We make hygienic pipe fittings and valves for dairies, breweries and juice plants. Our customers now want a sanitary control valve that throttles flow continuously on a signal from the plant controller.

1. It welds into 51 × 1.2 mm dairy tube (ISO 2037). Liquid enters from below and leaves horizontally.
2. It carries milk, beer, juice and cleaning liquor, from vacuum to 10 bar and -10 to 140 °C. It is cleaned in place, and the body drains through the outlet when shut.
3. Kv is at least 25 m³/h fully open, with an equal-percentage characteristic, and control holds down to Kv 1.5.
4. It stays shut against a 5 bar drop. It shuts by itself within 5 s if signal or air is lost.
5. Plant air is 4 bar, at times 6, through 6/4 mm tube. It must still open fully at 3.5 bar, and use at most 100 l/h when holding still at 4 bar.
6. The signal is a 4 to 20 mA loop, with no other power and an M20 cable entry. Hysteresis is at most 0.5% of travel.
7. Zero and span are set with hand tools. There is no software to maintain.
8. Product-side parts come out without cutting the pipe or taking the drive apart.
9. Protection is IP54.
10. It stands at most 470 mm above the lower weld end, stays within 115 mm of the vertical axis (cable and air tube apart), and weighs at most 11 kg.
11. The drive lasts one million full strokes.
12. We need 1,000 a year.

We machine, weld and polish in house. Regional suppliers offer forging, all common kinds of casting, presswork, extrusion, rubber and plastics moulding, wire forming, heat treatment, plating, coating and electronics.

**Design reasoning**

## What the line asks of the plug

The seat bore is 48.5 mm, close to the tube's own 48.6 mm. With 20 mm of lift, the narrowest gap is a cone between seat edge and plug flank: π × (24.25 + 20.7) × 5.8 = 820 mm². At an assumed discharge coefficient of 0.75 that gives Kv 31. The flank is curved for equal percentages. It starts with a 0.15 mm gap, for about Kv 1 at 2 mm of lift.

The worst shut case is 10 bar below the plug and 5 bar above, with pressure creeping to the outer edge of the seat cone. The lift is 1.0 × 2,165 - 0.5 × (2,165 - 200) = 1,180 N, so I aim for 1,500 N of closing thrust.

A level bowl floor would keep a film, even above the outlet's lowest point. So the floor falls 3° to the outlet, round a seat that stands up as a ring. Across the bowl that is 73 × tan 3° = 3.8 mm, from 39.0 to 35.2 mm above the lower weld end; the outlet's lowest point is at 35.0. It costs a milling cut and sets the outlet's axis at 59.3 mm.

## Shutting without help, opening on weak air

Springs must shut the valve and air must open it.

| Choice | Alternative | Why it loses |
|---|---|---|
| Rolling diaphragm | Piston of the same 122 mm effective diameter | At an assumed 0.3 N/mm, its lip drags with 115 N, worth 1.1 mm of spring travel: the plug would move in jerks |
| Six nested spring pairs | One spring of 10 mm wire, 80 mm mean diameter, 4 active coils | Fits, with some 33 mm more height, but one break loses the whole closing force |
| Positioner on the yoke's side | Positioner on top | On the same yoke, its 50 mm depth makes 475 mm, over the 470 allowed |
| Force balance | Loop-powered electronic positioner | Brings software to maintain |
| Spool | Open 0.5 mm nozzle | Passes about 690 l/h at 4 bar |

The outer springs have 3.5 mm wire and a rate of 11.9 N/mm. The inner ones have 2.4 mm wire and 5.16 N/mm, and are wound the other way so that the coils can't mesh. Fitted, they are compressed 14 and 16 mm: 6 × (166.6 + 82.6) = 1,495 N. If one outer spring breaks, about 1,330 N remains, still above 1,180 N.

At full lift they push back with 6 × (404.6 + 185.8) = 3,540 N. The effective area is π × 61² = 117 cm², so this takes 3.03 bar, or about 3.1 with weight and friction. An effective radius of 55 mm would need 3.7 bar and fail.

The outer spring then carries 8 × 405 × 29.5 / (π × 3.5³) × 1.16 = 823 MPa. That is too much for endless cycling of plain wire, so both springs are shot peened.

At 6 bar the chamber pushes its halves apart with 0.6 × π × 65² = 8.0 kN, or 1 kN on each of eight M6 bolts. Two opposite bolts are 40 mm long. Their nuts are full on before the springs are drawn down, so the case comes off safely.

## A balance that needs no software

A bought converter turns the current into 0.2 to 1.0 bar of pilot air. This presses a small diaphragm of 491 mm² on a pivoted beam, 14 mm from the pivot. A 0.6 N/mm spring, stretched by the rod, pulls back at 45.8 mm. Over the signal range, 0.08 × 491 × 14 = 550 N·mm, and 0.6 × 20 × 45.8 = 550 N·mm: full signal gives full stroke.

The beam's lower arm moves a 6 mm spool that fills or vents the main diaphragm. Its land overlaps the port by 0.02 mm at each edge. That makes a dead band of 2 × 0.02 × 45.8 / 19 = 0.096 mm, or 0.48% of travel. More overlap would leak less but break the hysteresis limit. Even this one leaves only 0.02% for friction and converter, so the spool must sit farther than 19 mm from the pivot; how far is to be worked out. The feedback spring's post is next to it and must move too, so housing and yoke may grow, for which 470 - 425 = 45 mm of height is free. The converter may use 100 - 70 = 30 l/h at most, which narrows the choice.

A screw tilts the feedback lever to set zero, and the spring's threaded post sets span. Without current or air, the beam falls to exhaust and the springs shut the plug.

## Letting the spent air out

Spent air passes through the yoke and leaves by a filter in the terminal cover. A fast exhaust could lift that cover off its foam seal, so a 1.2 mm throttle sits in the air passage. It slows closing to an estimated 2.3 to 3.5 s.

## Keeping product below and controls above

Two pillars 121 mm long hold the drive away from a body at up to 140 °C. A clamp with 20° cones joins bonnet and body. At 10 bar, with the springs' reaction, the joint is pulled apart by 4,700 + 1,495 = 6.2 kN. Two M6 screws at 2 N·m hold about 9.6 kN, at a friction of 0.15.

With the clamp off, drive, bonnet, plug and seals lift out together. The plug then unscrews from the stem's adjuster. Two shells join adjuster and rod, and the adjuster sets the seat load. Left open, this coupling could crush a finger at either end: it rises to 7 mm below the sleeve, and its lock nut falls to 11 mm above the stem bearing. So two half shells of 1 mm sheet enclose it, from 2 mm above the bonnet base up to the top ring, where four M4 screws hold them on two flats. Their 4 mm slots let heat out and no finger in. The guard weighs 0.28 kg and has to come off, only with the air vented, for setting the seat load or unscrewing the plug.

## Pieces and processes at 1,000 a year

| Pieces | Material | Process | What it asks of the shape |
|---|---|---|---|
| Body | 316 | Turned from hollow bar, side hole and floor milled | Seat and flange in one chucking |
| Side port | 316 | Dairy tube, coped, TIG welded | Close fit to the bowl |
| Plug, rod | 316 | Turned, ground | Thread relief on the plug |
| Seal plate; bonnet base, pillars, top ring, sleeve, adjuster; bearing | 316; 304; PTFE | Turned | Ring milled flat for the guard, bored after welding |
| Clamp halves, coupling shells, striking nut | 304 | Investment cast | One wax pull for clamp and shells |
| Yoke, case | A356 | Gravity die cast, machined, coated | 1° draft |
| Spring cup, diaphragm plate | S235, zinc plated | Laser cut, drawn | 2 mm sheet, sloping hubs |
| Guard halves | 304 | Laser cut, bent, rolled | 1 mm sheet, one shape for both |
| Diaphragms; product seals | NBR, the main one on polyester; EPDM | Compression moulded | Even diaphragm walls |
| Main springs | EN 10270-1 DH | Coiled, ground, peened | Clear of solid at full lift |
| Spool, sleeve | 420 | Hardened, ground, lapped as a pair | Stepped bore spares the O-rings |
| Housing, switch plate, fork, bracket; beam | 6061; brass | Milled | Straight drillings |
| Terminal cover, lid; vent cap | PC; PA6 | Injection moulded | 2.5 mm cover and lid walls |
| Flat gaskets | NBR, foam | Die cut | Plain outlines |
| Lever; duct; board | 304; 6063; FR4 | Laser cut and bent; sawn; etched | Stock thickness |
| Post; pilot piston; small springs | 303; brass; 304 | Turned; turned; coiled | Simple ends |

Converter, rod bushes, rod seal, wiper, O-rings, beam bearings, vent filter, breather, gland, fittings and fasteners are bought.

## Putting it together

1. Weld port to body and pillars to ring, bore the ring in line, and press in the stem bearing.
2. Fit sleeve, bushes and seals to the yoke. Pass the rod, with diaphragm and plates, through yoke and bracket.
3. Stand the springs in the cup, draw the case down with the long bolts, then fit the other six.
4. Add positioner, feedback spring, switch plate and cover.
5. Fix the bonnet with the striking nut and join adjuster and rod. Pass the plug through seal plate, lip seal and bonnet, and screw it into the adjuster.
6. With air holding the plug up, set the drive on the body and close the clamp. Keep hands off the coupling until the air is vented again; then adjust seat load, fit the guard, and set zero and span.

## Check against the brief

| Target | Verdict |
|---|---|
| 51 × 1.2 tube, flow path | Met |
| 10 bar, vacuum, -10 to 140 °C | Tube hoop stress 1 × 49.8 / 2.4 = 21 MPa; bowl round its outlet hole, by areas, 1 × (1,680 / 46.5 + 0.5) = 37 MPa, where hot 316L yields at about 150; seals to be tested hot, cold and under vacuum |
| Cleaning; draining | Cleaning to be tested; draining met, the floor falls 3.8 mm and ends 0.2 mm above the outlet's lowest point |
| Kv 25, equal percentage, down to 1.5 | About 31 and 1.0 by area; to be tested |
| Shut against 5 bar | Met by force, 1,495 N against 1,180 N; seat leakage not shown |
| Shuts by itself in 5 s | 2.3 to 3.5 s estimated; to be tested |
| Full lift at 3.5 bar | Met, 3.1 bar |
| Air at 6 bar, 6/4 mm tube | Fitting suits the tube; bolts carry 1 kN each against about 3.3 kN of preload at 4 N·m; chamber to be pressure tested |
| 100 l/h | Spool estimated at 60 to 70 l/h, converter extra; to be tested, at risk |
| 4 to 20 mA, no other power, M20 | Met |
| Hysteresis 0.5% | Not met as drawn: 0.48% from overlap alone, friction and converter extra; to be tested with the longer arm, at risk |
| Hand tools, no software | Met |
| Service without cutting pipe | Met |
| IP54 | To be tested |
| 470 mm high, 115 mm radius | Met with the lid shut: 425 mm, and 102 mm at the gland |
| 11 kg | About 9.5 kg estimated with the guard, any growth of housing and yoke extra; to be weighed |
| One million strokes | To be tested; the spring margin is thin and depends on peening, so a fatigue sum for 339 to 823 MPa has to come first |
| 1,000 a year | Met by the processes above |

These weak spots stay open:
- With nothing pressing from above, 7 to 8 bar under the plug lifts it, though the body holds 10. The buyer must say whether the drop can ever pass 5 bar.
- The metal seat isn't claimed to be drop-tight. Its leakage has to be measured, and the buyer asked how much is allowed; less would need a soft seat.
- In the first few millimetres of lift, play in the guides lets the plug brush the bore. 316 on 316 can gall there, so a closer guide or a hard-faced plug has to be worked out.
- The clamp should be opened and closed with air on. Otherwise the springs kick the drive up by 1 mm with 1,495 N; a warning plate must be added.
- Zero and span are set with the terminal cover off and air on. The feedback lever then rises to 5 mm below the roof of the yoke's cavity and could crush a finger, so an inner guard with tool holes must be added.
The valve can't be converted to normally open, but the brief doesn't ask for that.

The model below doesn't show the longer spool arm yet. This, the choice of converter and the weak spots above hold up its release.

design.py (build123d, millimetres) builds the pieces and their assembly, and ends with product, the parts list, where each made piece names the folder of its shop programs. Its other words: bodies: what moves as one, the first standing still; joins: how the copies of a body hold; joints: a tree, each at 0 in the pose drawn; after: joints that move first; holds_by: the pair that keeps a setting, or hand, or load; stops: copies that meet at the end of a range; followers: pushed along until they touch; springs: their two ends; cables: drawn only; order: each copy with the way it comes from, and how far; show: about six seconds of the product at work; stands: false if it is held, hung or bolted down; mounted: what a wall, door or bench holds; comes_out: pulls right out; slings: cloth or cord fast to two bodies; bends: pressed aside as the other moves; yearly: how many are made in a year; spec: the ratings, loads, sizes and flows of such a product. Part 1 of 3:

FILE: design.py
"""Sanitary electro-pneumatic control valve, 51 mm, Kv 31, normally closed, standing shut."""

from collections import namedtuple
from math import cos, radians, sin, tan

from build123d import *


# A set of holes in one face: places, diameter, depth, pitch if tapped, level of their mouths.
Holes = namedtuple("Holes", "at d depth pitch top", defaults=(0, 0))
BASE, TOP = (Align.CENTER, Align.CENTER, Align.MIN), (Align.CENTER, Align.CENTER, Align.MAX)
CUT = Mode.SUBTRACT
DRAFT = 1  # cast and moulded walls lean by this angle
LEAN = tan(radians(DRAFT))
G18 = 9.728, 0.907  # G1/8 pipe thread to ISO 228: diameter, pitch

# Heights above the lower weld end
PORT_Z, SEAT_Z, CLAMP_Z, BASE_Z, COUPLING_Z = 59.3, 39, 106, 133, 191
RING_Z, MID_Z, JOINT_Z, HEIGHT = 254, 313.5, 391, 425
STROKE = 20

# Valve; turned outlines are (radius, height, corner radius)
TUBE_D, TUBE_WALL, PORT_X = 51, 1.2, 62  # weld ends for ISO 2037 dairy tube 51 x 1.2
BOWL_R, BOWL_BORE_R, SEAT_R, STEM_R = 39, 36.5, 24.25, 8
FERRULE_R, FERRULE_H, WEDGE = 46.5, 3.5, tan(radians(20))
REGISTER_R, REGISTER_H = 41, 2.5  # centres the bonnet before its seals are squeezed
BOWL_STEP = [(37, PORT_Z - 26.5), (BOWL_R, PORT_Z - 23, 1)]
BODY_OUT = [(TUBE_D / 2, 0), (TUBE_D / 2, 16.5, 2), (37, 16.5, 2), *BOWL_STEP, (BOWL_R, CLAMP_Z - 7.5),
            (FERRULE_R - 5, CLAMP_Z - FERRULE_H - 5 * WEDGE), (FERRULE_R, CLAMP_Z - FERRULE_H), (FERRULE_R, CLAMP_Z + REGISTER_H)]
BODY_IN = [(REGISTER_R + 0.5, CLAMP_Z + REGISTER_H), (REGISTER_R, CLAMP_Z + REGISTER_H - 0.5),
           (REGISTER_R, CLAMP_Z - 1.5), (39.5, CLAMP_Z - 1.5), (39.5, CLAMP_Z - 3.9),
           (SEAT_R + 4, CLAMP_Z - 3.9), (SEAT_R + 4, SEAT_Z + 2), (SEAT_R, SEAT_Z - 2), (SEAT_R, 0)]
BOWL_FLOOR = Plane((-BOWL_BORE_R, 0, SEAT_Z), (0, 1, 0), (tan(radians(3)), 0, 1))  # falls to the outlet, so that no film stays
SEAT_RIDGE = [(0, SEAT_Z - 8), (SEAT_R + 10, SEAT_Z - 8), (SEAT_R + 1, SEAT_Z + 1), (0, SEAT_Z + 1)]  # stands up out of the floor, and meets the seat's cone in an edge
PORT_HOLE = Holes([(0, PORT_Z)], TUBE_D - 2 * TUBE_WALL, 12.2)  # ends short of the seat
PORT_FACE = Plane.YZ.offset(BOWL_R)
STEM_PLAY, STEM_TOP, STEM_THREAD, STEM_PITCH = 0.03, 169.5, 16.5, 1
SEAT_GAP = 0.15  # round the plug as it leaves its seat; sets the least flow that it controls
PLUG_HEAD = [(0, 1), (16, 1, 2), (16, 18, 5), (23.2, 23.5, 8), (SEAT_R - 0.2, 33, 30), (SEAT_R - SEAT_GAP, SEAT_Z - 2 - SEAT_GAP),  # equal percentage
             (SEAT_R + 2.75, SEAT_Z + 0.75), (SEAT_R + 2.75, 45)]
PLUG_STEM = [(STEM_R - STEM_PLAY, 64, 4), (STEM_R - STEM_PLAY, 147), (5, 150), (4.2, 150), (4.2, STEM_TOP - STEM_THREAD),
             (5, STEM_TOP - STEM_THREAD), (5, STEM_TOP - 1), (4, STEM_TOP), (0, STEM_TOP)]

# Product seals, from the underside of the bonnet; drawn before they are squeezed
PLATE_OUT = [(21, -7.5), (24.5, -4), (36.2, -4), (36.2, -1.5), (REGISTER_R - 0.1, -1.5), (REGISTER_R - 0.1, 0)]
PLATE_IN = [(19, 0), (19, -4), (13, -4), (13, -7.5)]
LIP_SEAL = [(7.8, 0.3), (17, 0.3), (17, -4.3), (13, -4.3), (13, -7.5), (10, -11), (7.5, -11)]
SEAL_RING = [(36.4, -1.2, 0.5), (38.6, -1.2, 0.5), (38.6, -4.2, 0.5), (36.4, -4.2, 0.5)]

# Bonnet
PILLAR_X, PILLAR_R, PILLAR_L, STUD_L, SPIGOT_D = 35, 9, RING_Z - BASE_Z, 13, 12
PILLARS = [(PILLAR_X, 0), (-PILLAR_X, 0)]
BASE_H, BOSS_H, BEARING_R, COLLAR_Z = BASE_Z - CLAMP_Z, 35.5, 10, 8
BASE_FOOT = [(REGISTER_R - 0.35, 0), (REGISTER_R - 0.05, 0.3), (REGISTER_R - 0.05, REGISTER_H), (FERRULE_R, REGISTER_H), (FERRULE_R, FERRULE_H)]
BASE_NECK = [(FERRULE_R - 5.5, FERRULE_H + 5.5 * WEDGE, 1), (FERRULE_R - 5.5, 10, 2), (PILLAR_X + PILLAR_R, 14)]
BASE_TOP = [(PILLAR_X + PILLAR_R, BASE_H), (15.5, BASE_H, 5), (15.5, BOSS_H)]
BASE_IN = [(BEARING_R, BOSS_H), (BEARING_R, COLLAR_Z), (11.5, COLLAR_Z), (11.5, 0)]
PILLAR_TAPS = Holes(PILLARS, 10, STUD_L + 2.5, 1.5)
BEARING_OUT = [(11.4, -COLLAR_Z), (11.4, 0),  # the collar is trapped over the lip seal and backs it
               (BEARING_R + 0.04, 0), (BEARING_R + 0.04, 28.5), (BEARING_R - 0.5, 29)]
BEARING_BORE_R = STEM_R + 0.15  # pressing and 140 C close the PTFE by 0.3
RING_R, RING_H, RING_EDGE, SLEEVE_D = 45, 16, 0.5, 31
RING_BORE = Holes([(0, 0)], SLEEVE_D + 0.1, RING_H)  # centres the actuator; bored after welding, in line with the stem bearing
RING_HOLES = Holes(PILLARS, SPIGOT_D, RING_H)
PILLAR_STUD = [(0, -STUD_L), (4, -STUD_L), (5, 1 - STUD_L), (5, -3), (3.8, -3), (3.8, 0), (PILLAR_R, 0)]
PILLAR_SPIGOT = [(PILLAR_R, PILLAR_L), (SPIGOT_D / 2 - 0.05, PILLAR_L), (SPIGOT_D / 2 - 0.05, PILLAR_L + RING_H - 1), (0, PILLAR_L + RING_H - 1)]
NUT_R, NUT_H, NUT_LUG = 20, 12, (48, 10)  # striking nut, fitted with anti-seize paste
SLEEVE_THREAD = 30, 1.5

# Body clamp
CLAMP_R, CLAMP_H, CLAMP_LIP_R, CLAMP_ROOT_R, CLAMP_T, CLAMP_GAP = 50.5, 9, 42.5, 47.5, 2, 2
CLAMP_GROOVE = [(CLAMP_LIP_R, FERRULE_H + (FERRULE_R - CLAMP_LIP_R) * WEDGE), (CLAMP_ROOT_R, FERRULE_H - (CLAMP_ROOT_R - FERRULE_R) * WEDGE, 0.5)]
CLAMP_BACK = [(0, CLAMP_H), (CLAMP_LIP_R + CLAMP_T, CLAMP_H), (CLAMP_LIP_R + CLAMP_T, 6.5, 1.2), (CLAMP_R, 4.2, 2.5)]
LUG_X, LUG_Y, LUG_END, LUG_WEB, LUG_NUT = 11.5, 57.5, 65, 3, 6
CLAMP_HOLE = Holes([(LUG_Y, 0)], 6.6, LUG_WEB)
CLAMP_TAP = Holes([(-LUG_Y, 0)], 6, LUG_WEB + LUG_NUT, 1, LUG_NUT)
LUG_FACE = Plane.YZ.offset(LUG_X)

# Stem coupling; it rises to within 7 mm of the guide sleeve, behind a guard
ROD_R, NECK_R, HEAD_H, NECK_END = 5, 3.5, 5, 13.5
KNOB = [(0, 0), (ROD_R - 0.5, 0), (ROD_R, 0.5), (ROD_R, HEAD_H), (NECK_R, HEAD_H + ROD_R - NECK_R), (NECK_R, NECK_END)]
ADJUSTER_AF, ADJUSTER_L = 16, 32
ADJUSTER = [*KNOB, (9.5, NECK_END + 4), (9.5, ADJUSTER_L - 0.8), (8, ADJUSTER_L), (0, ADJUSTER_L)]
ADJUSTER_TAP = Holes([(0, 0)], 10, 12.5, STEM_PITCH)
SHELL_GAP, SHELL_T, SHELL_H, SHELL_L, WING_X, STRIP_X, SHELL_BOLT = 1, 2.5, 13, 19, 16, 6.5, 13.5
SHELL_BORE = [(0, SHELL_H), (NECK_R + 0.2, SHELL_H), (NECK_R + 0.2, HEAD_H + ROD_R - NECK_R - 0.2), (ROD_R + 0.3, HEAD_H - 0.3)]
SHELL_HOLES = Holes([(SHELL_BOLT, 0), (-SHELL_BOLT, 0)], 5.5, STRIP_X)

# Coupling guard, from the underside of the top ring; it hangs on the ring's two flats, clear of the hot bonnet base
GUARD_R, GUARD_Y, GUARD_T, GUARD_FOOT, GUARD_TOP = RING_R + 0.2, 43, 1, 2 - PILLAR_L, RING_H - 2
GUARD_FACES = [Plane((0, s * GUARD_Y, 0), (-s, 0, 0), (0, s, 0)) for s in (-1, 1)]
GUARD_SCREWS = [(8, RING_H / 2), (-8, RING_H / 2)]
GUARD_TAPS, GUARD_HOLES = Holes(GUARD_SCREWS, 4, 8, 0.7), Holes(GUARD_SCREWS, 4.5, GUARD_T)
GUARD_SLOTS, GUARD_SLOT = [(x, -55) for x in (-18, -6, 6, 18)], (80, 4)  # too narrow for a finger

# Diaphragm chamber
FLANGE_R, FLANGE_T, DRUM_R, CHAMBER_R, RIB_W, BOLT_R, PIN_Y = 84, 8, 69.5, 65, 16.5, 77, 76
BOLTS = [(BOLT_R * cos(radians(a + 22.5)), BOLT_R * sin(radians(a + 22.5))) for a in range(0, 360, 45)]
BOLT_HOLES = Holes(BOLTS, 6.6, FLANGE_T)
LONG_BOLTS = 1, 5  # two opposite ones draw the springs down and let them up with their nuts full on; their tails stand 15 mm lower
PINS = [(0, PIN_Y), (0, -PIN_Y)]
RUBBER_GAP, RUBBER_T, PLY_T = 1, 1.2, 0.4
CASE_H, CASE_DEPTH, FLOOR_DEPTH = HEIGHT - JOINT_Z - RUBBER_GAP, 28, 27
CASE_FACE = Plane((0, 0, 0), (0, 1, 0), (0, 0, -1))
CASE_PINS = Holes([at[::-1] for at in PINS], 6.2, 18)
BREATHER_FACE = Plane((0, FLANGE_R - 16.5 * LEAN, 23.5), (1, 0, 0), (0, 1, 0))
BREATHER_TAP, BREATHER_HOLE = Holes([(0, 0)], 5, 7, 0.8), Holes([(0, 0)], 4.2, 21)

# Rod, plates and springs, from the upper face of the lower nut
ROD_SET, ROD_L, ROD_THREAD, GROOVE_Z, GROOVE_R, GROOVE_W = 187.5, 204, 27, 111, 4.25, 6
GROOVE_RAMP = (ROD_R - GROOVE_R) / tan(radians(30))  # lets the rod seal pass unharmed
STACK_Z = COUPLING_Z + ROD_SET
SHANK_R, ROD_FLATS = ROD_R - 0.01, (7, 3.5)  # f7 for the bushes; a spanner holds the tip's flats against the seal nut
ROD = [*KNOB, (SHANK_R, NECK_END + 2), (SHANK_R, GROOVE_Z - GROOVE_W / 2 - GROOVE_RAMP), (GROOVE_R, GROOVE_Z - GROOVE_W / 2), (GROOVE_R, GROOVE_Z + GROOVE_W / 2),
       (SHANK_R, GROOVE_Z + GROOVE_W / 2 + GROOVE_RAMP), (SHANK_R, ROD_L - 0.8), (ROD_R - 0.8, ROD_L), (0, ROD_L)]
SHEET_T, HUB_BORE_R, CUP_R, CUP_FLOOR, CUP_SLOPE = 2, 5.1, 57, -11, tan(radians(4))
# Lines along the middle of the rubber; the two hubs meet metal to metal, which fixes its squeeze
PLATE_HUB, CUP_HUB = ([(HUB_BORE_R, z), (13, z, 5), (14.5, CUP_FLOOR, 5.5)] for z in (SHEET_T + RUBBER_GAP / 2, SHEET_T - RUBBER_GAP / 2))
CUP_RIM = HEIGHT - CASE_H + CASE_DEPTH - STROKE - STACK_Z - 0.1
RIM_Z = JOINT_Z + RUBBER_GAP / 2 - STACK_Z
PLATE_LINE = [*PLATE_HUB, (51, CUP_FLOOR)]
CUP_LINE = [*CUP_HUB, (CUP_R, CUP_FLOOR, 5.5), (CUP_R + (CUP_RIM + 1 - CUP_FLOOR) * CUP_SLOPE, CUP_RIM + 1)]
DIAPHRAGM_LINE = [(20, CUP_FLOOR), CUP_LINE[-2], (CUP_R + (RIM_Z + 4 - CUP_FLOOR) * CUP_SLOPE, RIM_Z + 4, 2.5),
                  (CHAMBER_R - 1.1, RIM_Z + 4, 2.5), (CHAMBER_R - 0.7, RIM_Z, 1.5), (FLANGE_R - 0.3, RIM_Z)]
PLY_LINE = [(26, CUP_FLOOR), *DIAPHRAGM_LINE[1:]]  # the fabric lies on the side away from the air, and leaves bare rubber to seal on the cup
DIAPHRAGM_HOLES = Holes(BOLTS + PINS, 6.6, 2, 0, RIM_Z + 1)
SPRINGS = [(35.5 * cos(radians(a)), 35.5 * sin(radians(a))) for a in range(0, 360, 60)]
DIMPLE, DIMPLE_Z = [(0, 3.5), (5, 3.5, 3), (8, 0, 3), (10, 0)], CUP_FLOOR + (RUBBER_GAP + SHEET_T) / 2  # middle of the sheet; one seats each pair of springs
SPRING_Z, SPRING_STEP, SPRING_PEG = STACK_Z + DIMPLE_Z + SHEET_T / 2, 2, 5
SPRING_ROOM = HEIGHT - CASE_H + CASE_DEPTH - SPRING_Z
Spring = namedtuple("Spring", "wire outer coils free fitted hand", defaults=("right",))
OUTER_SPRING = Spring(3.5, 33, 5, 64, SPRING_ROOM)  # six nested pairs of shot-peened DH wire shut the plug with 1,500 N; 3.1 bar of air lifts it fully
INNER_SPRING = Spring(2.4, 23, 7.5, 64, SPRING_ROOM - SPRING_STEP, "left")  # wound against the outer one, so that their coils can't mesh

# Yoke, about the middle of its box
YOKE_X, YOKE_Y, YOKE_H, YOKE_EDGE, CAVITY, PAD_R = 35, 53.5, 42.5, 5, (76, 66, 6), 28
YOKE_TOP = Plane.XY.offset(JOINT_Z - MID_Z)
YOKE_FOOT = Plane((0, 0, RING_Z + RING_H - MID_Z), (1, 0, 0), (0, 0, -1))
COVER_FACE, PLATE_FACE = Plane.YZ.offset(YOKE_X), Plane.XZ.offset(YOKE_Y)
POSITIONER_FACE = Plane((-YOKE_X, 0, 0), (0, -1, 0), (-1, 0, 0))
SCREW_Y, AIR_IN_Y, AIR_Y, AIR_Z, AIR_D = 44.5, 42.5, 45, -19, 4
SIDE_SCREWS, PLATE_SCREWS = [(SCREW_Y, 0), (-SCREW_Y, 0)], [(12, 12), (-12, -12)]
SIDE_TAPS, PLATE_TAPS = Holes(SIDE_SCREWS, 5, 12, 0.8), Holes(PLATE_SCREWS, 6, 11.5, 1)
AIR_IN = Holes([(AIR_IN_Y, AIR_Z)], AIR_D, YOKE_X + 3)  # air drillings
AIR_PORTS = Holes([(0, AIR_Z), (0, -AIR_Z)], AIR_D, YOKE_Y - AIR_IN_Y + 1)
THROTTLE = Holes(AIR_PORTS.at[:1], 1.2, YOKE_Y - AIR_IN_Y - 1)  # the lower port holds the exhaust to what the vent passes with the cover still on its gasket
UPPER_PORT = AIR_PORTS._replace(at=AIR_PORTS.at[1:])
AIR_UP = Holes([(0, -AIR_Y)], 5, JOINT_Z - FLOOR_DEPTH - MID_Z + AIR_Z + 3, 0, -FLOOR_DEPTH)
AIR_GROOVE = 6, 8, 1.5  # width, length, depth: leads the air past the plate when that lies on the floor
YOKE_PINS = Holes(PINS, 5.98, 10)
ROD_SEAL_MOUTH = Holes([(0, 0)], 14, 7.5, 0, -FLOOR_DEPTH)
ROD_SEAL_GROOVE = Holes([(0, 0)], 16, 5, 0, -FLOOR_DEPTH - 2.5)  # a closed groove for a 10 x 16 x 4.5 rod seal, whose heel the bush backs
FOOT_DEPTH = MID_Z - RING_Z - RING_H - CAVITY[1] / 2
BUSH_D, BUSH_L, COLLAR_R, COLLAR_H = 12, 10, 19, 5  # ISO 3547 bushes 10 x 12 x 10
BUSH_SEAT = Holes([(0, 0)], BUSH_D, 13, 0, 1.5 - FOOT_DEPTH - CAVITY[1])
SLEEVE_SEAT = Holes([(0, 0)], SLEEVE_D, FOOT_DEPTH)
COLLAR_SEAT = Holes([(0, 0)], 2 * COLLAR_R + 1, COLLAR_H + 1, 0, COLLAR_H - FOOT_DEPTH)
SLEEVE_Z, SLEEVE_L, SLEEVE_THREAD_L, WIPER_D, WIPER_H = 231, 49.5, 24, 16, 4
SLEEVE_OUT = [(14, 0), (15, 1), (15, SLEEVE_THREAD_L), (13.8, SLEEVE_THREAD_L), (13.8, SLEEVE_THREAD_L + 3), (15, SLEEVE_THREAD_L + 3),
              (SLEEVE_D / 2 + 0.025, SLEEVE_THREAD_L + 4), (SLEEVE_D / 2 + 0.025, SLEEVE_L - COLLAR_H), (COLLAR_R, SLEEVE_L - COLLAR_H), (COLLAR_R, SLEEVE_L)]
SLEEVE_IN = [(BUSH_D / 2, SLEEVE_L), (BUSH_D / 2, WIPER_H), (WIPER_D / 2, WIPER_H), (WIPER_D / 2, 0)]

# Gaskets, cover and switch plate, each from the face that it lies on
GASKET_T, GASKET_GAP, WALL = 1, 0.8, 2.5
FOAM_T, FOAM_GAP = 1.5, 1  # under the plastic covers, whose spigots stop on the metal
FACE_SIZE = 2 * YOKE_Y, 83, 4
FACE_WINDOW = CAVITY[0], CAVITY[1] + 1, CAVITY[2]
SIDE_HOLE_D, NOTCH_R = 5.5, 5.2
COVER_H, COVER_SEAT, COVER_BOSS_R, COVER_SPIGOT_D = 11.5, 7, 5.4, 8
COVER_WINDOW, COVER_GASKET_HOLES = (74, *FACE_WINDOW[1:]), Holes(SIDE_SCREWS, COVER_SPIGOT_D + 0.2, FOAM_T)
SIDE_HOLES = Holes(SIDE_SCREWS, SIDE_HOLE_D, GASKET_T)
VENT, VENT_R, VENT_BORE_R, VENT_H, CAP_R, CAP_T = (31.5, -27), 9.5, 7.5, 5, 10.5, 2.5
VENT_WAY = 11.5, 4
FILTER_D, FILTER_R, FILTER_T, FILTER_Z = 18, 9.1, 3, 3  # a collar inside the cover seats the vent's filter
FILTER_COLLAR = [(FILTER_R, FILTER_Z), (FILTER_R + 1.4, FILTER_Z), (FILTER_R + 1.55, COVER_H), (FILTER_R - 0.7, COVER_H),
                 (FILTER_R - 0.6, FILTER_Z + FILTER_T), (FILTER_R, FILTER_Z + FILTER_T)]
CAP_STEM, LEG_R, BARB = VENT_H + WALL, VENT_BORE_R - 0.1, 0.5  # four snap legs
CAP_LEG = [(LEG_R, 0), (LEG_R, -CAP_STEM), (LEG_R + BARB, -CAP_STEM - 0.1), (LEG_R + BARB, -CAP_STEM - 0.6),
           (LEG_R - 0.3, -CAP_STEM - 2.2), (LEG_R - 1, -CAP_STEM - 2.2), (LEG_R - 1.3, 0)]
SWITCH_SIZE, SWITCH_T, SWITCH_CORNER, SWITCH_HOLE_D = 53, 9.7, 5, 6.6
SWITCH = [(-SWITCH_SIZE / 2, -SWITCH_SIZE / 2), (SWITCH_SIZE / 2, -SWITCH_SIZE / 2), (SWITCH_SIZE / 2, SWITCH_SIZE / 2), (-SWITCH_SIZE / 2, SWITCH_SIZE / 2, SWITCH_CORNER)]
SWITCH_HOLES, SWITCH_SINKS = Holes(PLATE_SCREWS, SWITCH_HOLE_D, SWITCH_T), Holes(PLATE_SCREWS, 11, 6.2)
CHANNEL_W, CHANNEL_DEPTH = 5, 3  # feeds the lower chamber only: this valve is normally closed and can't be converted

# Positioner: x toward the gland, y up, z out from the yoke
# Pilot air pushes the beam's upper arm, against the feedback spring; its lower arm then moves the spool to supply. Without pilot air the valve shuts.
HOUSING_T, HOUSING_SEAT, POCKET_Z, GALLERY_Z, OUTLET_Z, PORT_DEPTH = 36, 20, 22, 12, 23, 8.5  # G1/8 ports to ISO 1179-1

POCKET, POCKET_AT = (62, 45, 5), (4, 12.5)
WELL, WELL_AT, WELL_Z = (13, 22, 4.5), (28.5, 20.5), 11  # the signal cable comes up here, and lies along the pocket to the duct
DUCT_AT, DUCT_D, DUCT_WALL, DUCT_L = (-21.5, 26.5), 10, 1, 68  # leads all wires past the moving parts to the terminals
SPOOL_X, PILOT_Y, SUPPLY_X, LID_SCREW = 16, 14, -12, (-33, 0)
SPOOL_AT, PILOT_AT = (-SPOOL_X, AIR_Z), (-SPOOL_X, PILOT_Y)  # seen from the yoke
CONVERTER, CONVERTER_AT, GAUGE_Y = (38, 30, 20), ((SUPPLY_X + SPOOL_X) / 2, 7), 18.5
CONVERTER_PORTS = [(SUPPLY_X, CONVERTER_AT[1]), (SPOOL_X, CONVERTER_AT[1])]
CONVERTER_SCREWS = [(CONVERTER_AT[0], CONVERTER_AT[1] + s * 11) for s in (1, -1)]
PILOT_R, PISTON_R, PILOT_RIM_R, PILOT_T, PILOT_GAP = 15, 10, 17, 0.8, 0.65  # 490 mm2
PILOT_LINE = [(0, 0), (PISTON_R + 0.45, 0, 0.6), (PISTON_R + 0.45, 2.9, 2), (PILOT_R - 0.45, 2.9, 2), (PILOT_R - 0.45, 0, 0.6), (PILOT_RIM_R, 0)]  # middle of the rubber
PIVOT_Z, POST_Y, BEAM, BEAM_ENDS, BEAM_NOTCH_W, SHIM_T = 12, -26, (10, 10), (-30.5, 18.5), 5, 0.5
BEAM_BACK = PIVOT_Z - BEAM[1] / 2
PISTON = [(0, 0), (PISTON_R, 0), (PISTON_R, 2.5), (3, 2.5), (3, BEAM_BACK), (2.01, BEAM_BACK), (2.01, BEAM_BACK + 7), (1.7, BEAM_BACK + 8), (0, BEAM_BACK + 8)]
FORK_PLATE, FORK_AT, FORK_BASE = (36, 46, 3), (0, 9), BEAM_BACK - 0.7  # the plate holds diaphragm and sleeve, and stops the beam both ways
FORK_CHEEKS, FORK_H, FORK_SLOT = (20, 10), 16, BEAM[0] + 2 * SHIM_T + 0.1

FORK_SCREWS = [(a * 14.5, PILOT_Y + b * 14.5) for a in (1, -1) for b in (1, -1)]
SPOOL_D, SPOOL_PLAY, SPOOL_PORT_D, SPOOL_LAP, WAIST_R = 6, 0.008, 3, 0.02, 1.75  # spool and sleeve are lapped as a pair, and the land's two edges are ground to the ports
BARREL_L, BARREL_HEAD, BARREL_ROOM = 30, (17, 2), 32
BARREL_DS, BARREL_RINGS, RING_GROOVE_W, ORING_GLAND = (14, 13, 12), (5.5, 18, 28), 2, 1.15  # the sleeve's bore is stepped, so that no O-ring is squeezed as it passes a port
BARREL_STEPS, STEP_LEAD = (BARREL_HEAD[1], GALLERY_Z + 3.2, OUTLET_Z + 2.2), 0.5 / tan(radians(30))
BOARD, BOARD_AT, BOARD_T, BOARD_HOLE_Y, SPACER_L = (22, 48, 2), (24, -4), 1.6, 19, 45
SPACERS = [(BOARD_AT[0], BOARD_AT[1] + s * BOARD_HOLE_Y) for s in (1, -1)]
HINGE_X, HINGE_Z, HINGE_LUG, HINGE_LUG_Y, KNUCKLE_W, HINGE_PIN_L = 46.5, 41.3, (7, 8.5, 9), 25.25, 4.5, 12
KNUCKLE_Y = HINGE_LUG_Y + HINGE_LUG[1] / 2 + 0.3 + KNUCKLE_W / 2
GLAND_AT, GLAND_SEAL, RISER_D, BALL_SEAT_D = (20.5, 19), (27, 20, 1.5), 5.8, 5.95
HOUSING_OUT = Plane.XY.offset(HOUSING_T)
HOUSING_IN = Plane((0, 0, 0), (-1, 0, 0), (0, 0, -1))
GLAND_SIDE = Plane.YZ.offset(YOKE_Y)
SUPPLY_SIDE = Plane((-YOKE_Y, 0, 0), (0, -1, 0), (-1, 0, 0))
HOUSING_TOP = Plane((0, FACE_SIZE[1] / 2, 0), (-1, 0, 0), (0, 1, 0))
PILOT_ROOM, PILOT_SEAT = Holes([PILOT_AT], 2 * PILOT_R, 2.5), Holes([PILOT_AT], 2 * PILOT_RIM_R + 0.5, PILOT_GAP)
BARREL_SEAT = Holes([SPOOL_AT], BARREL_HEAD[0] + 0.5, BARREL_HEAD[1])
BARREL_BORE = [(0, BARREL_HEAD[1]), *[p for d, z in zip(BARREL_DS, BARREL_STEPS) for p in ((d / 2 + 0.5, z), (d / 2, z + STEP_LEAD))], (BARREL_DS[-1] / 2, BARREL_ROOM), (0, BARREL_ROOM)]
OUT_HOLES = {
    "mounting holes": Holes(SIDE_SCREWS, SIDE_HOLE_D, HOUSING_SEAT, 0, HOUSING_SEAT - HOUSING_T),
    "spool exhaust": Holes([(SPOOL_X + a * 2.8, AIR_Z + b * 2.8) for a in (1, -1) for b in (1, -1)], 3, HOUSING_T - BARREL_ROOM),
    "exhaust to the yoke": Holes([(28, -27)], 6, HOUSING_T),
    "converter supply": Holes(CONVERTER_PORTS[:1], 3, POCKET_Z - GALLERY_Z, 0, POCKET_Z - HOUSING_T),
    "pilot feed": Holes(CONVERTER_PORTS[1:], 3, POCKET_Z - PILOT_ROOM.depth, 0, POCKET_Z - HOUSING_T),
    "duct seat": Holes([DUCT_AT], DUCT_D + 0.1, POCKET_Z, 0, POCKET_Z - HOUSING_T),
    "converter threads": Holes(CONVERTER_SCREWS, 3, 7, 0.5, POCKET_Z - HOUSING_T),
    "lid thread": Holes([LID_SCREW], 4, 8, 0.7)}
IN_HOLES = {
    "outlet to the yoke": Holes([(-AIR_IN_Y, AIR_Z)], AIR_D, OUTLET_Z + 3),
    "fork and spacer threads": Holes([(x - SPOOL_X, y) for x, y in FORK_SCREWS] + SPACERS, 3, 7, 0.5)}
GLAND_TAP = Holes([GLAND_AT], 20, 12, 1.5)  # M20 x 1.5 to EN 60423
CABLE_WAY = Holes([GLAND_AT], 12, YOKE_Y - WELL_AT[0] - 2)
GLAND_HOLES = {
    "gauge port": Holes([(AIR_Z, OUTLET_Z)], G18[0], PORT_DEPTH, G18[1]),
    "outlet": Holes([(AIR_Z, OUTLET_Z)], AIR_D, YOKE_Y - SPOOL_X)}
SUPPLY_HOLES = {
    "supply and gauge ports": Holes([(-AIR_Z, GALLERY_Z), (-GAUGE_Y, GALLERY_Z)], G18[0], PORT_DEPTH, G18[1]),
    "supply gallery": Holes([(-AIR_Z, GALLERY_Z)], 6, YOKE_Y + SPOOL_X),
    "gauge passage": Holes([(-GAUGE_Y, GALLERY_Z)], AIR_D, YOKE_Y + SUPPLY_X)}
RISER = Holes([(-SUPPLY_X, GALLERY_Z)], RISER_D, FACE_SIZE[1] / 2 - AIR_Z)
BALL_SEAT = Holes(RISER.at, BALL_SEAT_D, 7)
LID, LID_H, LID_FRAME_H, LID_STEP = (79, 78, 5), 13, 2 * (HINGE_Z - HOUSING_T - FOAM_GAP), 2
LUG_FACES = [Plane((HINGE_X, s * (HINGE_LUG_Y + HINGE_LUG[1] / 2), HINGE_Z), (1, 0, 0), (0, s, 0)) for s in (1, -1)]
KNUCKLE_FACES = [Plane((HINGE_X, s * (KNUCKLE_Y + KNUCKLE_W / 2), LID_FRAME_H / 2), (1, 0, 0), (0, s, 0)) for s in (1, -1)]
LUG_HOLE, KNUCKLE_HOLE = Holes([(0, 0)], 2.98, HINGE_LUG[1]), Holes([(0, 0)], 3.2, KNUCKLE_W)
FORK_UNDER = Plane((0, 0, 0), (-1, 0, 0), (0, 0, -1))
FORK_RECESS, FORK_EYE = Holes([(0, PILOT_Y)], 2 * PILOT_R, FORK_BASE - 2), Holes([(0, PILOT_Y)], 8, FORK_BASE)
FORK_HOLES = Holes(FORK_SCREWS, 3.4, FORK_BASE)
FORK_SIDE, FORK_PIN = Plane.YZ.offset(FORK_CHEEKS[0] / 2), Holes([(0, PIVOT_Z)], 2.97, FORK_CHEEKS[0])
BEAM_SIDE, BEAM_PIVOT = Plane.YZ.offset(BEAM[0] / 2), Holes([(0, 0)], 6.99, BEAM[0])  # for two 683 ball bearings
BEAM_UNDER = FORK_UNDER.offset(BEAM[1] / 2)
BEAM_TAP, BEAM_EYE = Holes([(0, POST_Y)], 6, BEAM[1], 1), Holes([(0, PILOT_Y)], 4, BEAM[1])
LID_HOLE, LID_SPIGOT_D = Holes([LID_SCREW], 4.5, LID_H), 6.6
LID_GASKET, LID_GASKET_HOLE = (80, 79, 5), Holes([LID_SCREW], LID_SPIGOT_D + 0.2, FOAM_T)
LID_WINDOW_HALF = [(35.5, 36, 3), (-35.5, 36, 3), (-35.5, 6.5, 1), (-26.5, 6.5, 6)]
BARREL_R, MIDDLE_R, TAIL_R = (d / 2 - 0.05 for d in BARREL_DS)
BARREL = [(TAIL_R - 0.3, BARREL_L), (TAIL_R, BARREL_L - 0.3), (TAIL_R, OUTLET_Z), (MIDDLE_R, OUTLET_Z), (MIDDLE_R, GALLERY_Z), (BARREL_R, GALLERY_Z),
          (BARREL_R, BARREL_HEAD[1]), (BARREL_HEAD[0] / 2, BARREL_HEAD[1]), (BARREL_HEAD[0] / 2, 0)]
BARREL_GROOVES = [*[(d / 2 - ORING_GLAND, z, RING_GROOVE_W) for d, z in zip(BARREL_DS, BARREL_RINGS)], *[(5, z, AIR_D) for z in (GALLERY_Z, OUTLET_Z)]]  # radius, middle, width
BARREL_SIDE = Plane.YZ.offset(BARREL_R)
BARREL_PORTS = Holes([(0, GALLERY_Z), (0, OUTLET_Z)], SPOOL_PORT_D, 2 * BARREL_R)  # through both walls, so that no air presses the spool aside
LAND_R, LAND_W = (SPOOL_D - SPOOL_PLAY) / 2, SPOOL_PORT_D + 2 * SPOOL_LAP
SPOOL_WAIST, LAND_END = (9.5, OUTLET_Z - LAND_W / 2), OUTLET_Z + LAND_W / 2
SPOOL = [(0, -PIVOT_Z), (WAIST_R, -PIVOT_Z, 1.3), (WAIST_R, 0), (LAND_R, 1.5), (LAND_R, LAND_END), (WAIST_R, LAND_END), (WAIST_R, BARREL_L), (0, BARREL_L)]  # its tip lies plumb under the pivot
SPOOL_SPRING = Spring(0.35, 4.5, 8, 11, BARREL_ROOM - LAND_END)  # keeps it on the beam with 0.8 N

# Feedback
HOOK_X, POST_R, POST_TAIL, POST_THREAD = 22, BEAM_TAP.d / 2, 11, 6  # the post screws in or out to set the span
POST_HOOK = HOOK_X + YOKE_X + GASKET_GAP - PIVOT_Z - BEAM[1] / 2
POST_L, POST_SLOT, POST_GROOVE = POST_HOOK + 6, (1, 1.5), (1.8, 2)
POST = [(0, -POST_TAIL), (POST_R - 0.7, -POST_TAIL), (POST_R, 0.7 - POST_TAIL), (POST_R, POST_L), (0, POST_L)]
BRACKET_Z, BRACKET_H, BRACKET_X, LEVER_T = COUPLING_Z + GROOVE_Z, 18, 12, 2
CHEEK_Y, LEVER_PIVOT, ZERO_AT, LUG_BACK = -SPOOL_X + LEVER_T / 2, (-10, -5), (-24.5, 4), 1.5
BRACKET = [(-15, CHEEK_Y, 1), (LUG_BACK, CHEEK_Y, 5.5), (LUG_BACK, -30, 1), (BRACKET_X, -30, 1), (BRACKET_X, 9, 1), (-15, 9, 1)]
BRACKET_FRONT, BRACKET_CHEEK = Plane.YZ.offset(BRACKET_X), Plane.XZ.offset(-CHEEK_Y)
BRACKET_BORE = Holes([(0, 0)], 10.1, BRACKET_H)
CLAMP_SCREW_TAP, ZERO_TAP = Holes([(0, 0)], 5, BRACKET_X - 3.5, 0.8), Holes([ZERO_AT], 4, BRACKET_X - LUG_BACK, 0.7)
PIVOT_TAP = Holes([LEVER_PIVOT], 3, 6, 0.5)
LEVER_HOOK, LEVER_ARM, LEVER_HOLE = HOOK_X - LEVER_PIVOT[0], (24, 18), 4.2
TAB_X, TAB_Y, TAB_H, TAB_R = 5, (5, 13), 13, 2
LEVER = [(-4.5, -4.5, 3), (-4.5, LEVER_ARM[0], 2), (LEVER_HOOK + 8, LEVER_ARM[0], 1), (LEVER_HOOK + 8, LEVER_ARM[1], 1), (4.5, LEVER_ARM[1], 2), (4.5, -4.5, 3)]
LEVER_NOTCHES = [(LEVER_HOOK + k * 4.5, LEVER_ARM[0]) for k in (-1, 0, 1)]
HOOK_WIRE, NOTCH_DEPTH = 1, 1
HOOK_Z = MID_Z + POST_Y - POST_GROOVE[0] - HOOK_WIRE / 2
# Wound open, without initial tension; it balances 0.2 bar of pilot air with the valve shut, and 1.0 bar at full lift
FEEDBACK_SPRING = Spring(HOOK_WIRE, 12, 11, 30.5, BRACKET_Z + LEVER_PIVOT[1] + LEVER_ARM[0] - NOTCH_DEPTH + HOOK_WIRE / 2 - HOOK_Z)


def outline(points, plane=Plane.XY):
    """A face inside corners (x, y, radius)."""
    with BuildSketch(plane) as sketch:
        with BuildLine():
            FilletPolyline([p[:2] for p in points], radius=[p[2] if len(p) > 2 else 0 for p in points], close=True)
        make_face()
    return sketch.sketch


def turned(points):
    """The solid that an outline sweeps about Z."""
    with BuildPart() as part:
        revolve(outline(points, Plane.XZ), Axis.Z)
    return part.part


def mirrored(half):
    """An outline's upper half, joined to its image below."""
    return [*half, *[(r, -z, *rest) for r, z, *rest in reversed(half)]]


def beside(line, gap):
    """The line that runs at a gap to the left of another, with its bends."""
    ways = [(Vector(b[:2]) - Vector(a[:2])).normalized() for a, b in zip(line, line[1:])]
    points = []
    for p, a, b in zip(line, ways[:1] + ways, ways + ways[-1:]):
        shift = Vector(-a.Y - b.Y, a.X + b.X) * (gap / (1 + a.dot(b)))
        points.append((p[0] + shift.X, p[1] + shift.Y, *[r - gap if a.cross(b).Z > 0 else r + gap for r in p[2:]]))
    return points


def drill(face, *sets):
    """Cuts sets of holes into the piece in hand; a tap drill runs two pitches past its thread."""
    for holes in sets:
        with Locations(face.offset(holes.top)), Locations(*holes.at):
            Cylinder(holes.d / 2, holes.depth, align=TOP, mode=CUT)
            if holes.pitch:
                Cylinder((holes.d - holes.pitch) / 2, holes.depth + 2 * holes.pitch, align=TOP, mode=CUT)


def tray(size, height, inset=0, z=0):
    """A drafted block on a rounded rectangle."""
    with BuildPart() as part:
        with BuildSketch(Plane.XY.offset(z)):
            RectangleRounded(size[0] - 2 * inset, size[1] - 2 * inset, max(size[2] - inset, 1.5))
        extrude(amount=height - z, taper=DRAFT)
    return part.part


def notches(radius):
    """The U-shaped bays round the two side screws."""
    with BuildSketch() as sketch:
        with Locations((SCREW_Y + 10, 0), (-SCREW_Y - 10, 0)):
            SlotCenterToCenter(20, 2 * radius)
    return sketch.sketch


def bowl_room():
    """The bowl and its outlet, above the sloping floor and round the seat."""
    with BuildPart() as part:
        with Locations(Pos(0, 0, SEAT_Z - 10) * Rot(0, 0, 180)):
            Cylinder(BOWL_BORE_R, CLAMP_Z - SEAT_Z + 7, align=BASE)
        split(bisect_by=BOWL_FLOOR)
        fillet(part.faces().sort_by(Axis.Z)[0].edges(), 3)
        with Locations(PORT_FACE), Locations(*PORT_HOLE.at):
            Cylinder(PORT_HOLE.d / 2, PORT_HOLE.depth, align=TOP)
        add(Rot(0, 0, 180) * turned(SEAT_RIDGE), mode=CUT)
    return part.part


def make_body():
    with BuildPart() as part:
        add(turned(BODY_OUT + BODY_IN))
        add(bowl_room(), mode=CUT)
    return part.part


def make_side_port():
    with BuildPart() as part:
        with BuildSketch(Plane.YZ):
            Circle(TUBE_D / 2)
            Circle(TUBE_D / 2 - TUBE_WALL, mode=CUT)
        extrude(amount=PORT_X)
        with Locations(Pos(0, 0, -PORT_Z) * Rot(0, 0, 180)):
            add(turned([(0, BOWL_STEP[0][1]), *BOWL_STEP, (BOWL_R, CLAMP_Z), (0, CLAMP_Z)]), mode=CUT)
    return part.part


def make_plug():
    return turned(PLUG_HEAD + PLUG_STEM)


def make_seal_plate():
    return turned(PLATE_OUT + PLATE_IN)


def make_lip_seal():
    return turned(LIP_SEAL)


def make_seal_ring():
    return turned(SEAL_RING)


def make_bonnet_base():
    with BuildPart() as part:
        add(turned(BASE_FOOT + BASE_NECK + BASE_TOP + BASE_IN))
        drill(Plane.XY.offset(BASE_H), PILLAR_TAPS)
    return part.part


def make_stem_bearing():
    return turned([(BEARING_BORE_R, -COLLAR_Z), *BEARING_OUT, (BEARING_BORE_R, BEARING_OUT[-1][1])])


def make_pillar():
    return turned(PILLAR_STUD + PILLAR_SPIGOT)


def make_top_ring():
    with BuildPart() as part:
        Cylinder(RING_R, RING_H, align=BASE)
        chamfer(part.edges().filter_by(GeomType.CIRCLE), RING_EDGE)
        Box(3 * RING_R, 2 * GUARD_Y, 3 * RING_H, mode=Mode.INTERSECT)  # flats for the guard
        drill(Plane.XY.offset(RING_H), RING_BORE, RING_HOLES)
        for face in GUARD_FACES:
            drill(face, GUARD_TAPS)
    return part.part


def make_striking_nut():
    with BuildPart() as part:
        with BuildSketch() as plan:
            Circle(NUT_R)
            for angle in (0, 90):
                Rectangle(*NUT_LUG, rotation=angle)
            fillet(plan.vertices(), 0.9)
            Circle(SLEEVE_THREAD[0] / 2, mode=CUT)
        extrude(amount=NUT_H)
    return part.part


def clamp_room():
    """What the clamp closes round: both flanges and their necks."""
    return turned(mirrored([(0, 3 * CLAMP_H), (CLAMP_LIP_R, 3 * CLAMP_H), *CLAMP_GROOVE]))


def clamp_casting():
    with BuildPart() as part:
        extrude(outline(mirrored([(CLAMP_GAP, LUG_END, 5), (LUG_X, LUG_END)])), CLAMP_H, both=True)
        fillet(part.edges().filter_by(Axis.Y).group_by(Axis.X)[-1], 3)
        for side in (1, -1):
            with BuildSketch(Plane.XZ.offset(side * CLAMP_R)):
                RectangleRounded(2 * (LUG_X - LUG_WEB), 2 * (CLAMP_H - CLAMP_T - 0.5), 1)
            extrude(amount=side * (LUG_END - CLAMP_R + 1), mode=CUT)
        add(turned(mirrored(CLAMP_BACK)))
        with Locations(LUG_FACE), Locations(*CLAMP_TAP.at):
            Cylinder(6, LUG_NUT, align=BASE)
        add(clamp_room(), mode=CUT)
        split(bisect_by=Plane.YZ.offset(CLAMP_GAP))
    return part.part


def make_clamp_half():
    with BuildPart() as part:
        add(clamp_casting())
        drill(LUG_FACE, CLAMP_HOLE, CLAMP_TAP)
    return part.part


def make_adjuster():
    with BuildPart() as part:
        with BuildSketch():
            RegularPolygon(ADJUSTER_AF / 2, 6, major_radius=False)
        extrude(amount=ADJUSTER_L)
        add(turned(ADJUSTER), mode=Mode.INTERSECT)
        drill(Plane.XY.offset(ADJUSTER_L), ADJUSTER_TAP)
    return part.part

def shell_room():
    """The necks and heads that a coupling shell closes round."""
    return turned(mirrored(SHELL_BORE))


def make_coupling_shell():
    back = SHELL_GAP + SHELL_T
    with BuildPart() as part:
        extrude(outline(mirrored([(SHELL_GAP, SHELL_L), (8, SHELL_L, 6), (WING_X, 7, 6)])), SHELL_H, both=True)
        fillet(part.edges().filter_by(Axis.Y).group_by(Axis.X)[0], SHELL_T - 0.5)
        with BuildSketch(Plane.XZ), Locations((back + WING_X, 0)):
            RectangleRounded(2 * WING_X, 2 * (SHELL_H - SHELL_T), 0.8)
        extrude(amount=SHELL_L, both=True, mode=CUT)
        extrude(outline(mirrored([(SHELL_L + 2, 1.5), (SHELL_L - 1, 5), (1 - SHELL_L, 5), (-SHELL_L - 2, 1.5)]), Plane.YZ), STRIP_X)
        Cylinder(NECK_R + SHELL_T, 2 * SHELL_H - SHELL_T)
        Cylinder(ROD_R + SHELL_T, 2 * HEAD_H + 3)
        add(shell_room(), mode=CUT)
        split(bisect_by=Plane.YZ.offset(SHELL_GAP))
        drill(Plane.YZ.offset(STRIP_X), SHELL_HOLES)
    return part.part

def guard_block(gap):
    """What the guard's inner face encloses, grown by a gap all round."""
    with BuildPart() as part:
        with Locations((0, 0, GUARD_FOOT)):
            Cylinder(GUARD_R + gap, GUARD_TOP - GUARD_FOOT, align=BASE)
        Box(3 * GUARD_R, 2 * (GUARD_Y + gap), 3 * PILLAR_L, mode=Mode.INTERSECT)
    return part.part


def make_guard_half():
    face = GUARD_FACES[0].offset(GUARD_T)
    with BuildPart() as part:
        add(guard_block(GUARD_T))
        add(guard_block(0), mode=CUT)
        split(bisect_by=Plane.XZ.offset(0.5))
        drill(face, GUARD_HOLES)
        with BuildSketch(face), Locations(*GUARD_SLOTS):
            SlotCenterToCenter(*GUARD_SLOT, rotation=90)
        extrude(amount=-12, mode=CUT)
    return part.part


def drum(height):
    """Half of the diaphragm chamber, still solid: flange, wall and two ribs, up from the joint."""
    with BuildPart() as step:
        add(turned([(DRUM_R + (height - FLANGE_T) * LEAN, FLANGE_T, 1), (FLANGE_R + 1, FLANGE_T), (FLANGE_R + 1, height + 1), (DRUM_R - LEAN, height + 1)]))
        with BuildSketch():
            Rectangle(RIB_W + 2 * height * LEAN, 3 * FLANGE_R)
        extrude(amount=height + 2, taper=DRAFT, mode=CUT)
    with BuildPart() as part:
        Cone(FLANGE_R, FLANGE_R - height * LEAN, height, align=BASE)
        add(step.part, mode=CUT)
    return part.part


def case_room():
    """The spring room, with a stepped seat and a tapered peg that finds each pair of springs."""
    outer, inner = (s.outer / 2 - s.wire - 0.3 for s in (OUTER_SPRING, INNER_SPRING))
    with BuildPart() as part:
        add(turned([(0, -3), (CHAMBER_R + 2.5, -3), (CHAMBER_R + 2, 0), (CHAMBER_R, 0, 1.5), (CHAMBER_R - 1.5, CASE_DEPTH, 3), (0, CASE_DEPTH)]))
        with Locations(Plane.XY.offset(CASE_DEPTH)), Locations(*SPRINGS):
            Cone(outer - 0.4, outer, SPRING_STEP, align=TOP, mode=CUT)
            with Locations((0, 0, -SPRING_STEP)):
                Cone(inner - 2.5, inner, SPRING_PEG, align=TOP, mode=CUT)
    return part.part


def make_case():
    with BuildPart() as part:
        add(drum(CASE_H))
        add(case_room(), mode=CUT)
        drill(CASE_FACE, BOLT_HOLES, CASE_PINS)
        drill(BREATHER_FACE, BREATHER_TAP, BREATHER_HOLE)
    return part.part


def yoke_bowl():
    """The air room under the diaphragm."""
    bowl = [(0, 3), (CHAMBER_R + 2.5, 3), (CHAMBER_R + 2, 0), (CHAMBER_R, 0, 1.5), (CHAMBER_R - 0.8, -18, 5), (CHAMBER_R - 6, -FLOOR_DEPTH, 3), (0, -FLOOR_DEPTH)]
    return YOKE_TOP * turned(bowl)


def yoke_cavity(side, length):
    """One half of the room for the feedback, widening toward its face."""
    with BuildPart() as part:
        with BuildSketch(Plane.YZ):
            RectangleRounded(CAVITY[0] - 2 * YOKE_X * LEAN, CAVITY[1] - 2 * YOKE_X * LEAN, CAVITY[2])
        extrude(amount=side * length, taper=-DRAFT)
    return part.part


def yoke_outside():
    with BuildPart() as part:
        add(Rot(180, 0, 0) * Pos(0, 0, MID_Z - JOINT_Z) * drum(JOINT_Z - MID_Z - YOKE_H))
        extrude(outline([(YOKE_Y, YOKE_H), (-YOKE_Y, YOKE_H), (-YOKE_Y, -YOKE_H, YOKE_EDGE), (YOKE_Y, -YOKE_H, YOKE_EDGE)], Plane.YZ), YOKE_X, both=True)
        with Locations(YOKE_FOOT):
            Cone(PAD_R + 0.5, PAD_R, -YOKE_FOOT.origin.Z - YOKE_H, align=TOP)
    return part.part


def make_yoke():
    with BuildPart() as part:
        add(yoke_outside())
        add([yoke_bowl(), yoke_cavity(1, YOKE_X), yoke_cavity(-1, YOKE_X)], mode=CUT)
        drill(YOKE_TOP, BOLT_HOLES, YOKE_PINS, ROD_SEAL_MOUTH, ROD_SEAL_GROOVE, AIR_UP)
        with BuildSketch(YOKE_TOP.offset(-FLOOR_DEPTH)), Locations((0, -AIR_Y - AIR_GROOVE[1] / 2)):
            SlotCenterToCenter(AIR_GROOVE[1], AIR_GROOVE[0], rotation=90)
        extrude(amount=-AIR_GROOVE[2], mode=CUT)
        drill(YOKE_FOOT, SLEEVE_SEAT, COLLAR_SEAT, BUSH_SEAT)
        drill(COVER_FACE, SIDE_TAPS)
        drill(POSITIONER_FACE, SIDE_TAPS, AIR_IN)
        drill(PLATE_FACE, PLATE_TAPS, THROTTLE, UPPER_PORT)
    return part.part


def make_guide_sleeve():
    return turned(SLEEVE_OUT + SLEEVE_IN)


def make_rod():
    with BuildPart() as part:
        add(turned(ROD))
        with Locations(*[(side * (ROD_FLATS[0] + ROD_R) / 2, 0, ROD_L) for side in (1, -1)]):
            Box(ROD_R, 2 * ROD_R, ROD_FLATS[1], align=TOP, mode=CUT)
    return part.part


def sheet_faces(line, side):
    """The two faces of the sheet that lies above (1) or below (-1) the diaphragm."""
    return beside(line, side * RUBBER_GAP / 2), beside(line, side * (RUBBER_GAP / 2 + SHEET_T))


def make_diaphragm_plate():
    upper, lower = sheet_faces(PLATE_LINE, -1)
    return turned(upper + lower[::-1])


def dimples(side):
    """What lies under the upper (1) or the lower (-1) face of the cup's six dimples."""
    low = (side - 1) * SHEET_T / 2
    dimple = turned([*beside(DIMPLE, side * SHEET_T / 2), (DIMPLE[-1][0], low), (0, low)])
    return [Pos(*at, DIMPLE_Z) * dimple for at in SPRINGS]


def make_spring_cup():
    lower, upper = sheet_faces(CUP_LINE, 1)
    with BuildPart() as part:
        add(turned(upper + lower[::-1]))
        add(dimples(1))
        add(dimples(-1), mode=CUT)
        split(bisect_by=Plane.XY.offset(CUP_RIM), keep=Keep.BOTTOM)
    return part.part


def ply_faces():
    """The upper and the lower face of the diaphragm's fabric."""
    return beside(PLY_LINE, RUBBER_T / 2), beside(PLY_LINE, RUBBER_T / 2 - PLY_T)


def make_diaphragm_ply():
    upper, lower = ply_faces()
    with BuildPart() as part:
        add(turned(upper + lower[::-1]))
        drill(Plane.XY, DIAPHRAGM_HOLES)
    return part.part


def make_diaphragm():
    upper, lower = ply_faces()
    with BuildPart() as part:
        add(turned([(DIAPHRAGM_LINE[0][0], upper[0][1]), upper[0], *lower, *beside(DIAPHRAGM_LINE, -RUBBER_T / 2)[::-1]]))
        drill(Plane.XY, DIAPHRAGM_HOLES)
    return part.part


def tube(outer, inner, length):
    with BuildPart() as part:
        Cylinder(outer / 2, length, align=BASE)
        Hole(inner / 2)
    return part.part


def make_spring(spring):
    return tube(spring.outer, spring.outer - 2 * spring.wire, spring.fitted)


def frame_gasket(window, thickness, *holes):
    with BuildPart() as part:
        with BuildSketch():
            RectangleRounded(*FACE_SIZE)
            RectangleRounded(*window, mode=CUT)
        extrude(amount=thickness)
        drill(Plane.XY.offset(thickness), *holes)
    return part.part


def make_face_gasket():
    return frame_gasket(FACE_WINDOW, GASKET_T, SIDE_HOLES, AIR_IN)


def make_cover_gasket():
    return frame_gasket(COVER_WINDOW, FOAM_T, COVER_GASKET_HOLES)


def spigot(d, hole):
    """The foot of a screw boss, which reaches through the foam."""
    return turned([(hole / 2, 0), (d / 2, 0), (d / 2 - FOAM_GAP * LEAN, -FOAM_GAP), (hole / 2 + FOAM_GAP * LEAN, -FOAM_GAP)])


def cover_room():
    """The hollow of the terminal cover, less its screw bosses, bays and filter collar."""
    with BuildPart() as part:
        add(tray(FACE_SIZE, COVER_H - WALL, WALL))
        extrude(Pos(0, 0, COVER_SEAT - WALL) * notches(NOTCH_R + WALL - 0.3), COVER_H, taper=-DRAFT, mode=CUT)
        with Locations(*SIDE_SCREWS):
            Cone(COVER_BOSS_R, COVER_BOSS_R + COVER_SEAT * LEAN, COVER_SEAT, align=BASE, mode=CUT)
        add(Pos(*VENT) * turned(FILTER_COLLAR), mode=CUT)
    return part.part


def make_terminal_cover():
    with BuildPart() as part:
        add(tray(FACE_SIZE, COVER_H))
        add(cover_room(), mode=CUT)
        extrude(Pos(0, 0, COVER_SEAT) * notches(NOTCH_R), COVER_H, taper=-DRAFT, mode=CUT)
        with Locations(*SIDE_SCREWS):
            Cone(SIDE_HOLE_D / 2, SIDE_HOLE_D / 2 + COVER_SEAT * LEAN, COVER_SEAT, align=BASE, mode=CUT)
            add(spigot(COVER_SPIGOT_D, SIDE_HOLE_D))
        with Locations((*VENT, COVER_H)):
            Cone(VENT_R, VENT_R - VENT_H * LEAN, VENT_H, align=BASE)
            with Locations((0, 0, -WALL)):
                Cone(VENT_BORE_R, VENT_BORE_R + CAP_STEM * LEAN, CAP_STEM, align=BASE, mode=CUT)
        with BuildSketch(Plane.XY.offset(COVER_H + VENT_H)), Locations((VENT[0], VENT[1] - VENT_R)):  # air leaves downward, however the cap is turned
            Rectangle(VENT_WAY[0], 2 * VENT_R)
        extrude(amount=-VENT_WAY[1], taper=DRAFT, mode=CUT)
    return part.part


def make_vent_cap():
    with BuildPart() as part:
        add(turned([(0, CAP_T), (CAP_R - 0.1, CAP_T, 1), (CAP_R, 0), *CAP_LEG, (0, 0)]))
        with BuildSketch():
            for angle in (0, 90):
                Rectangle(4, 2 * CAP_R, rotation=angle)
        extrude(amount=-CAP_STEM - 3, taper=-DRAFT, mode=CUT)
    return part.part


def make_switch_plate():
    with BuildPart() as part:
        extrude(outline(SWITCH), SWITCH_T)
        drill(Plane.XY.offset(SWITCH_T), SWITCH_HOLES, SWITCH_SINKS)
        with BuildSketch():
            SlotCenterToCenter(-2 * AIR_Z, CHANNEL_W, rotation=90)
        extrude(amount=CHANNEL_DEPTH, mode=CUT)
    return part.part
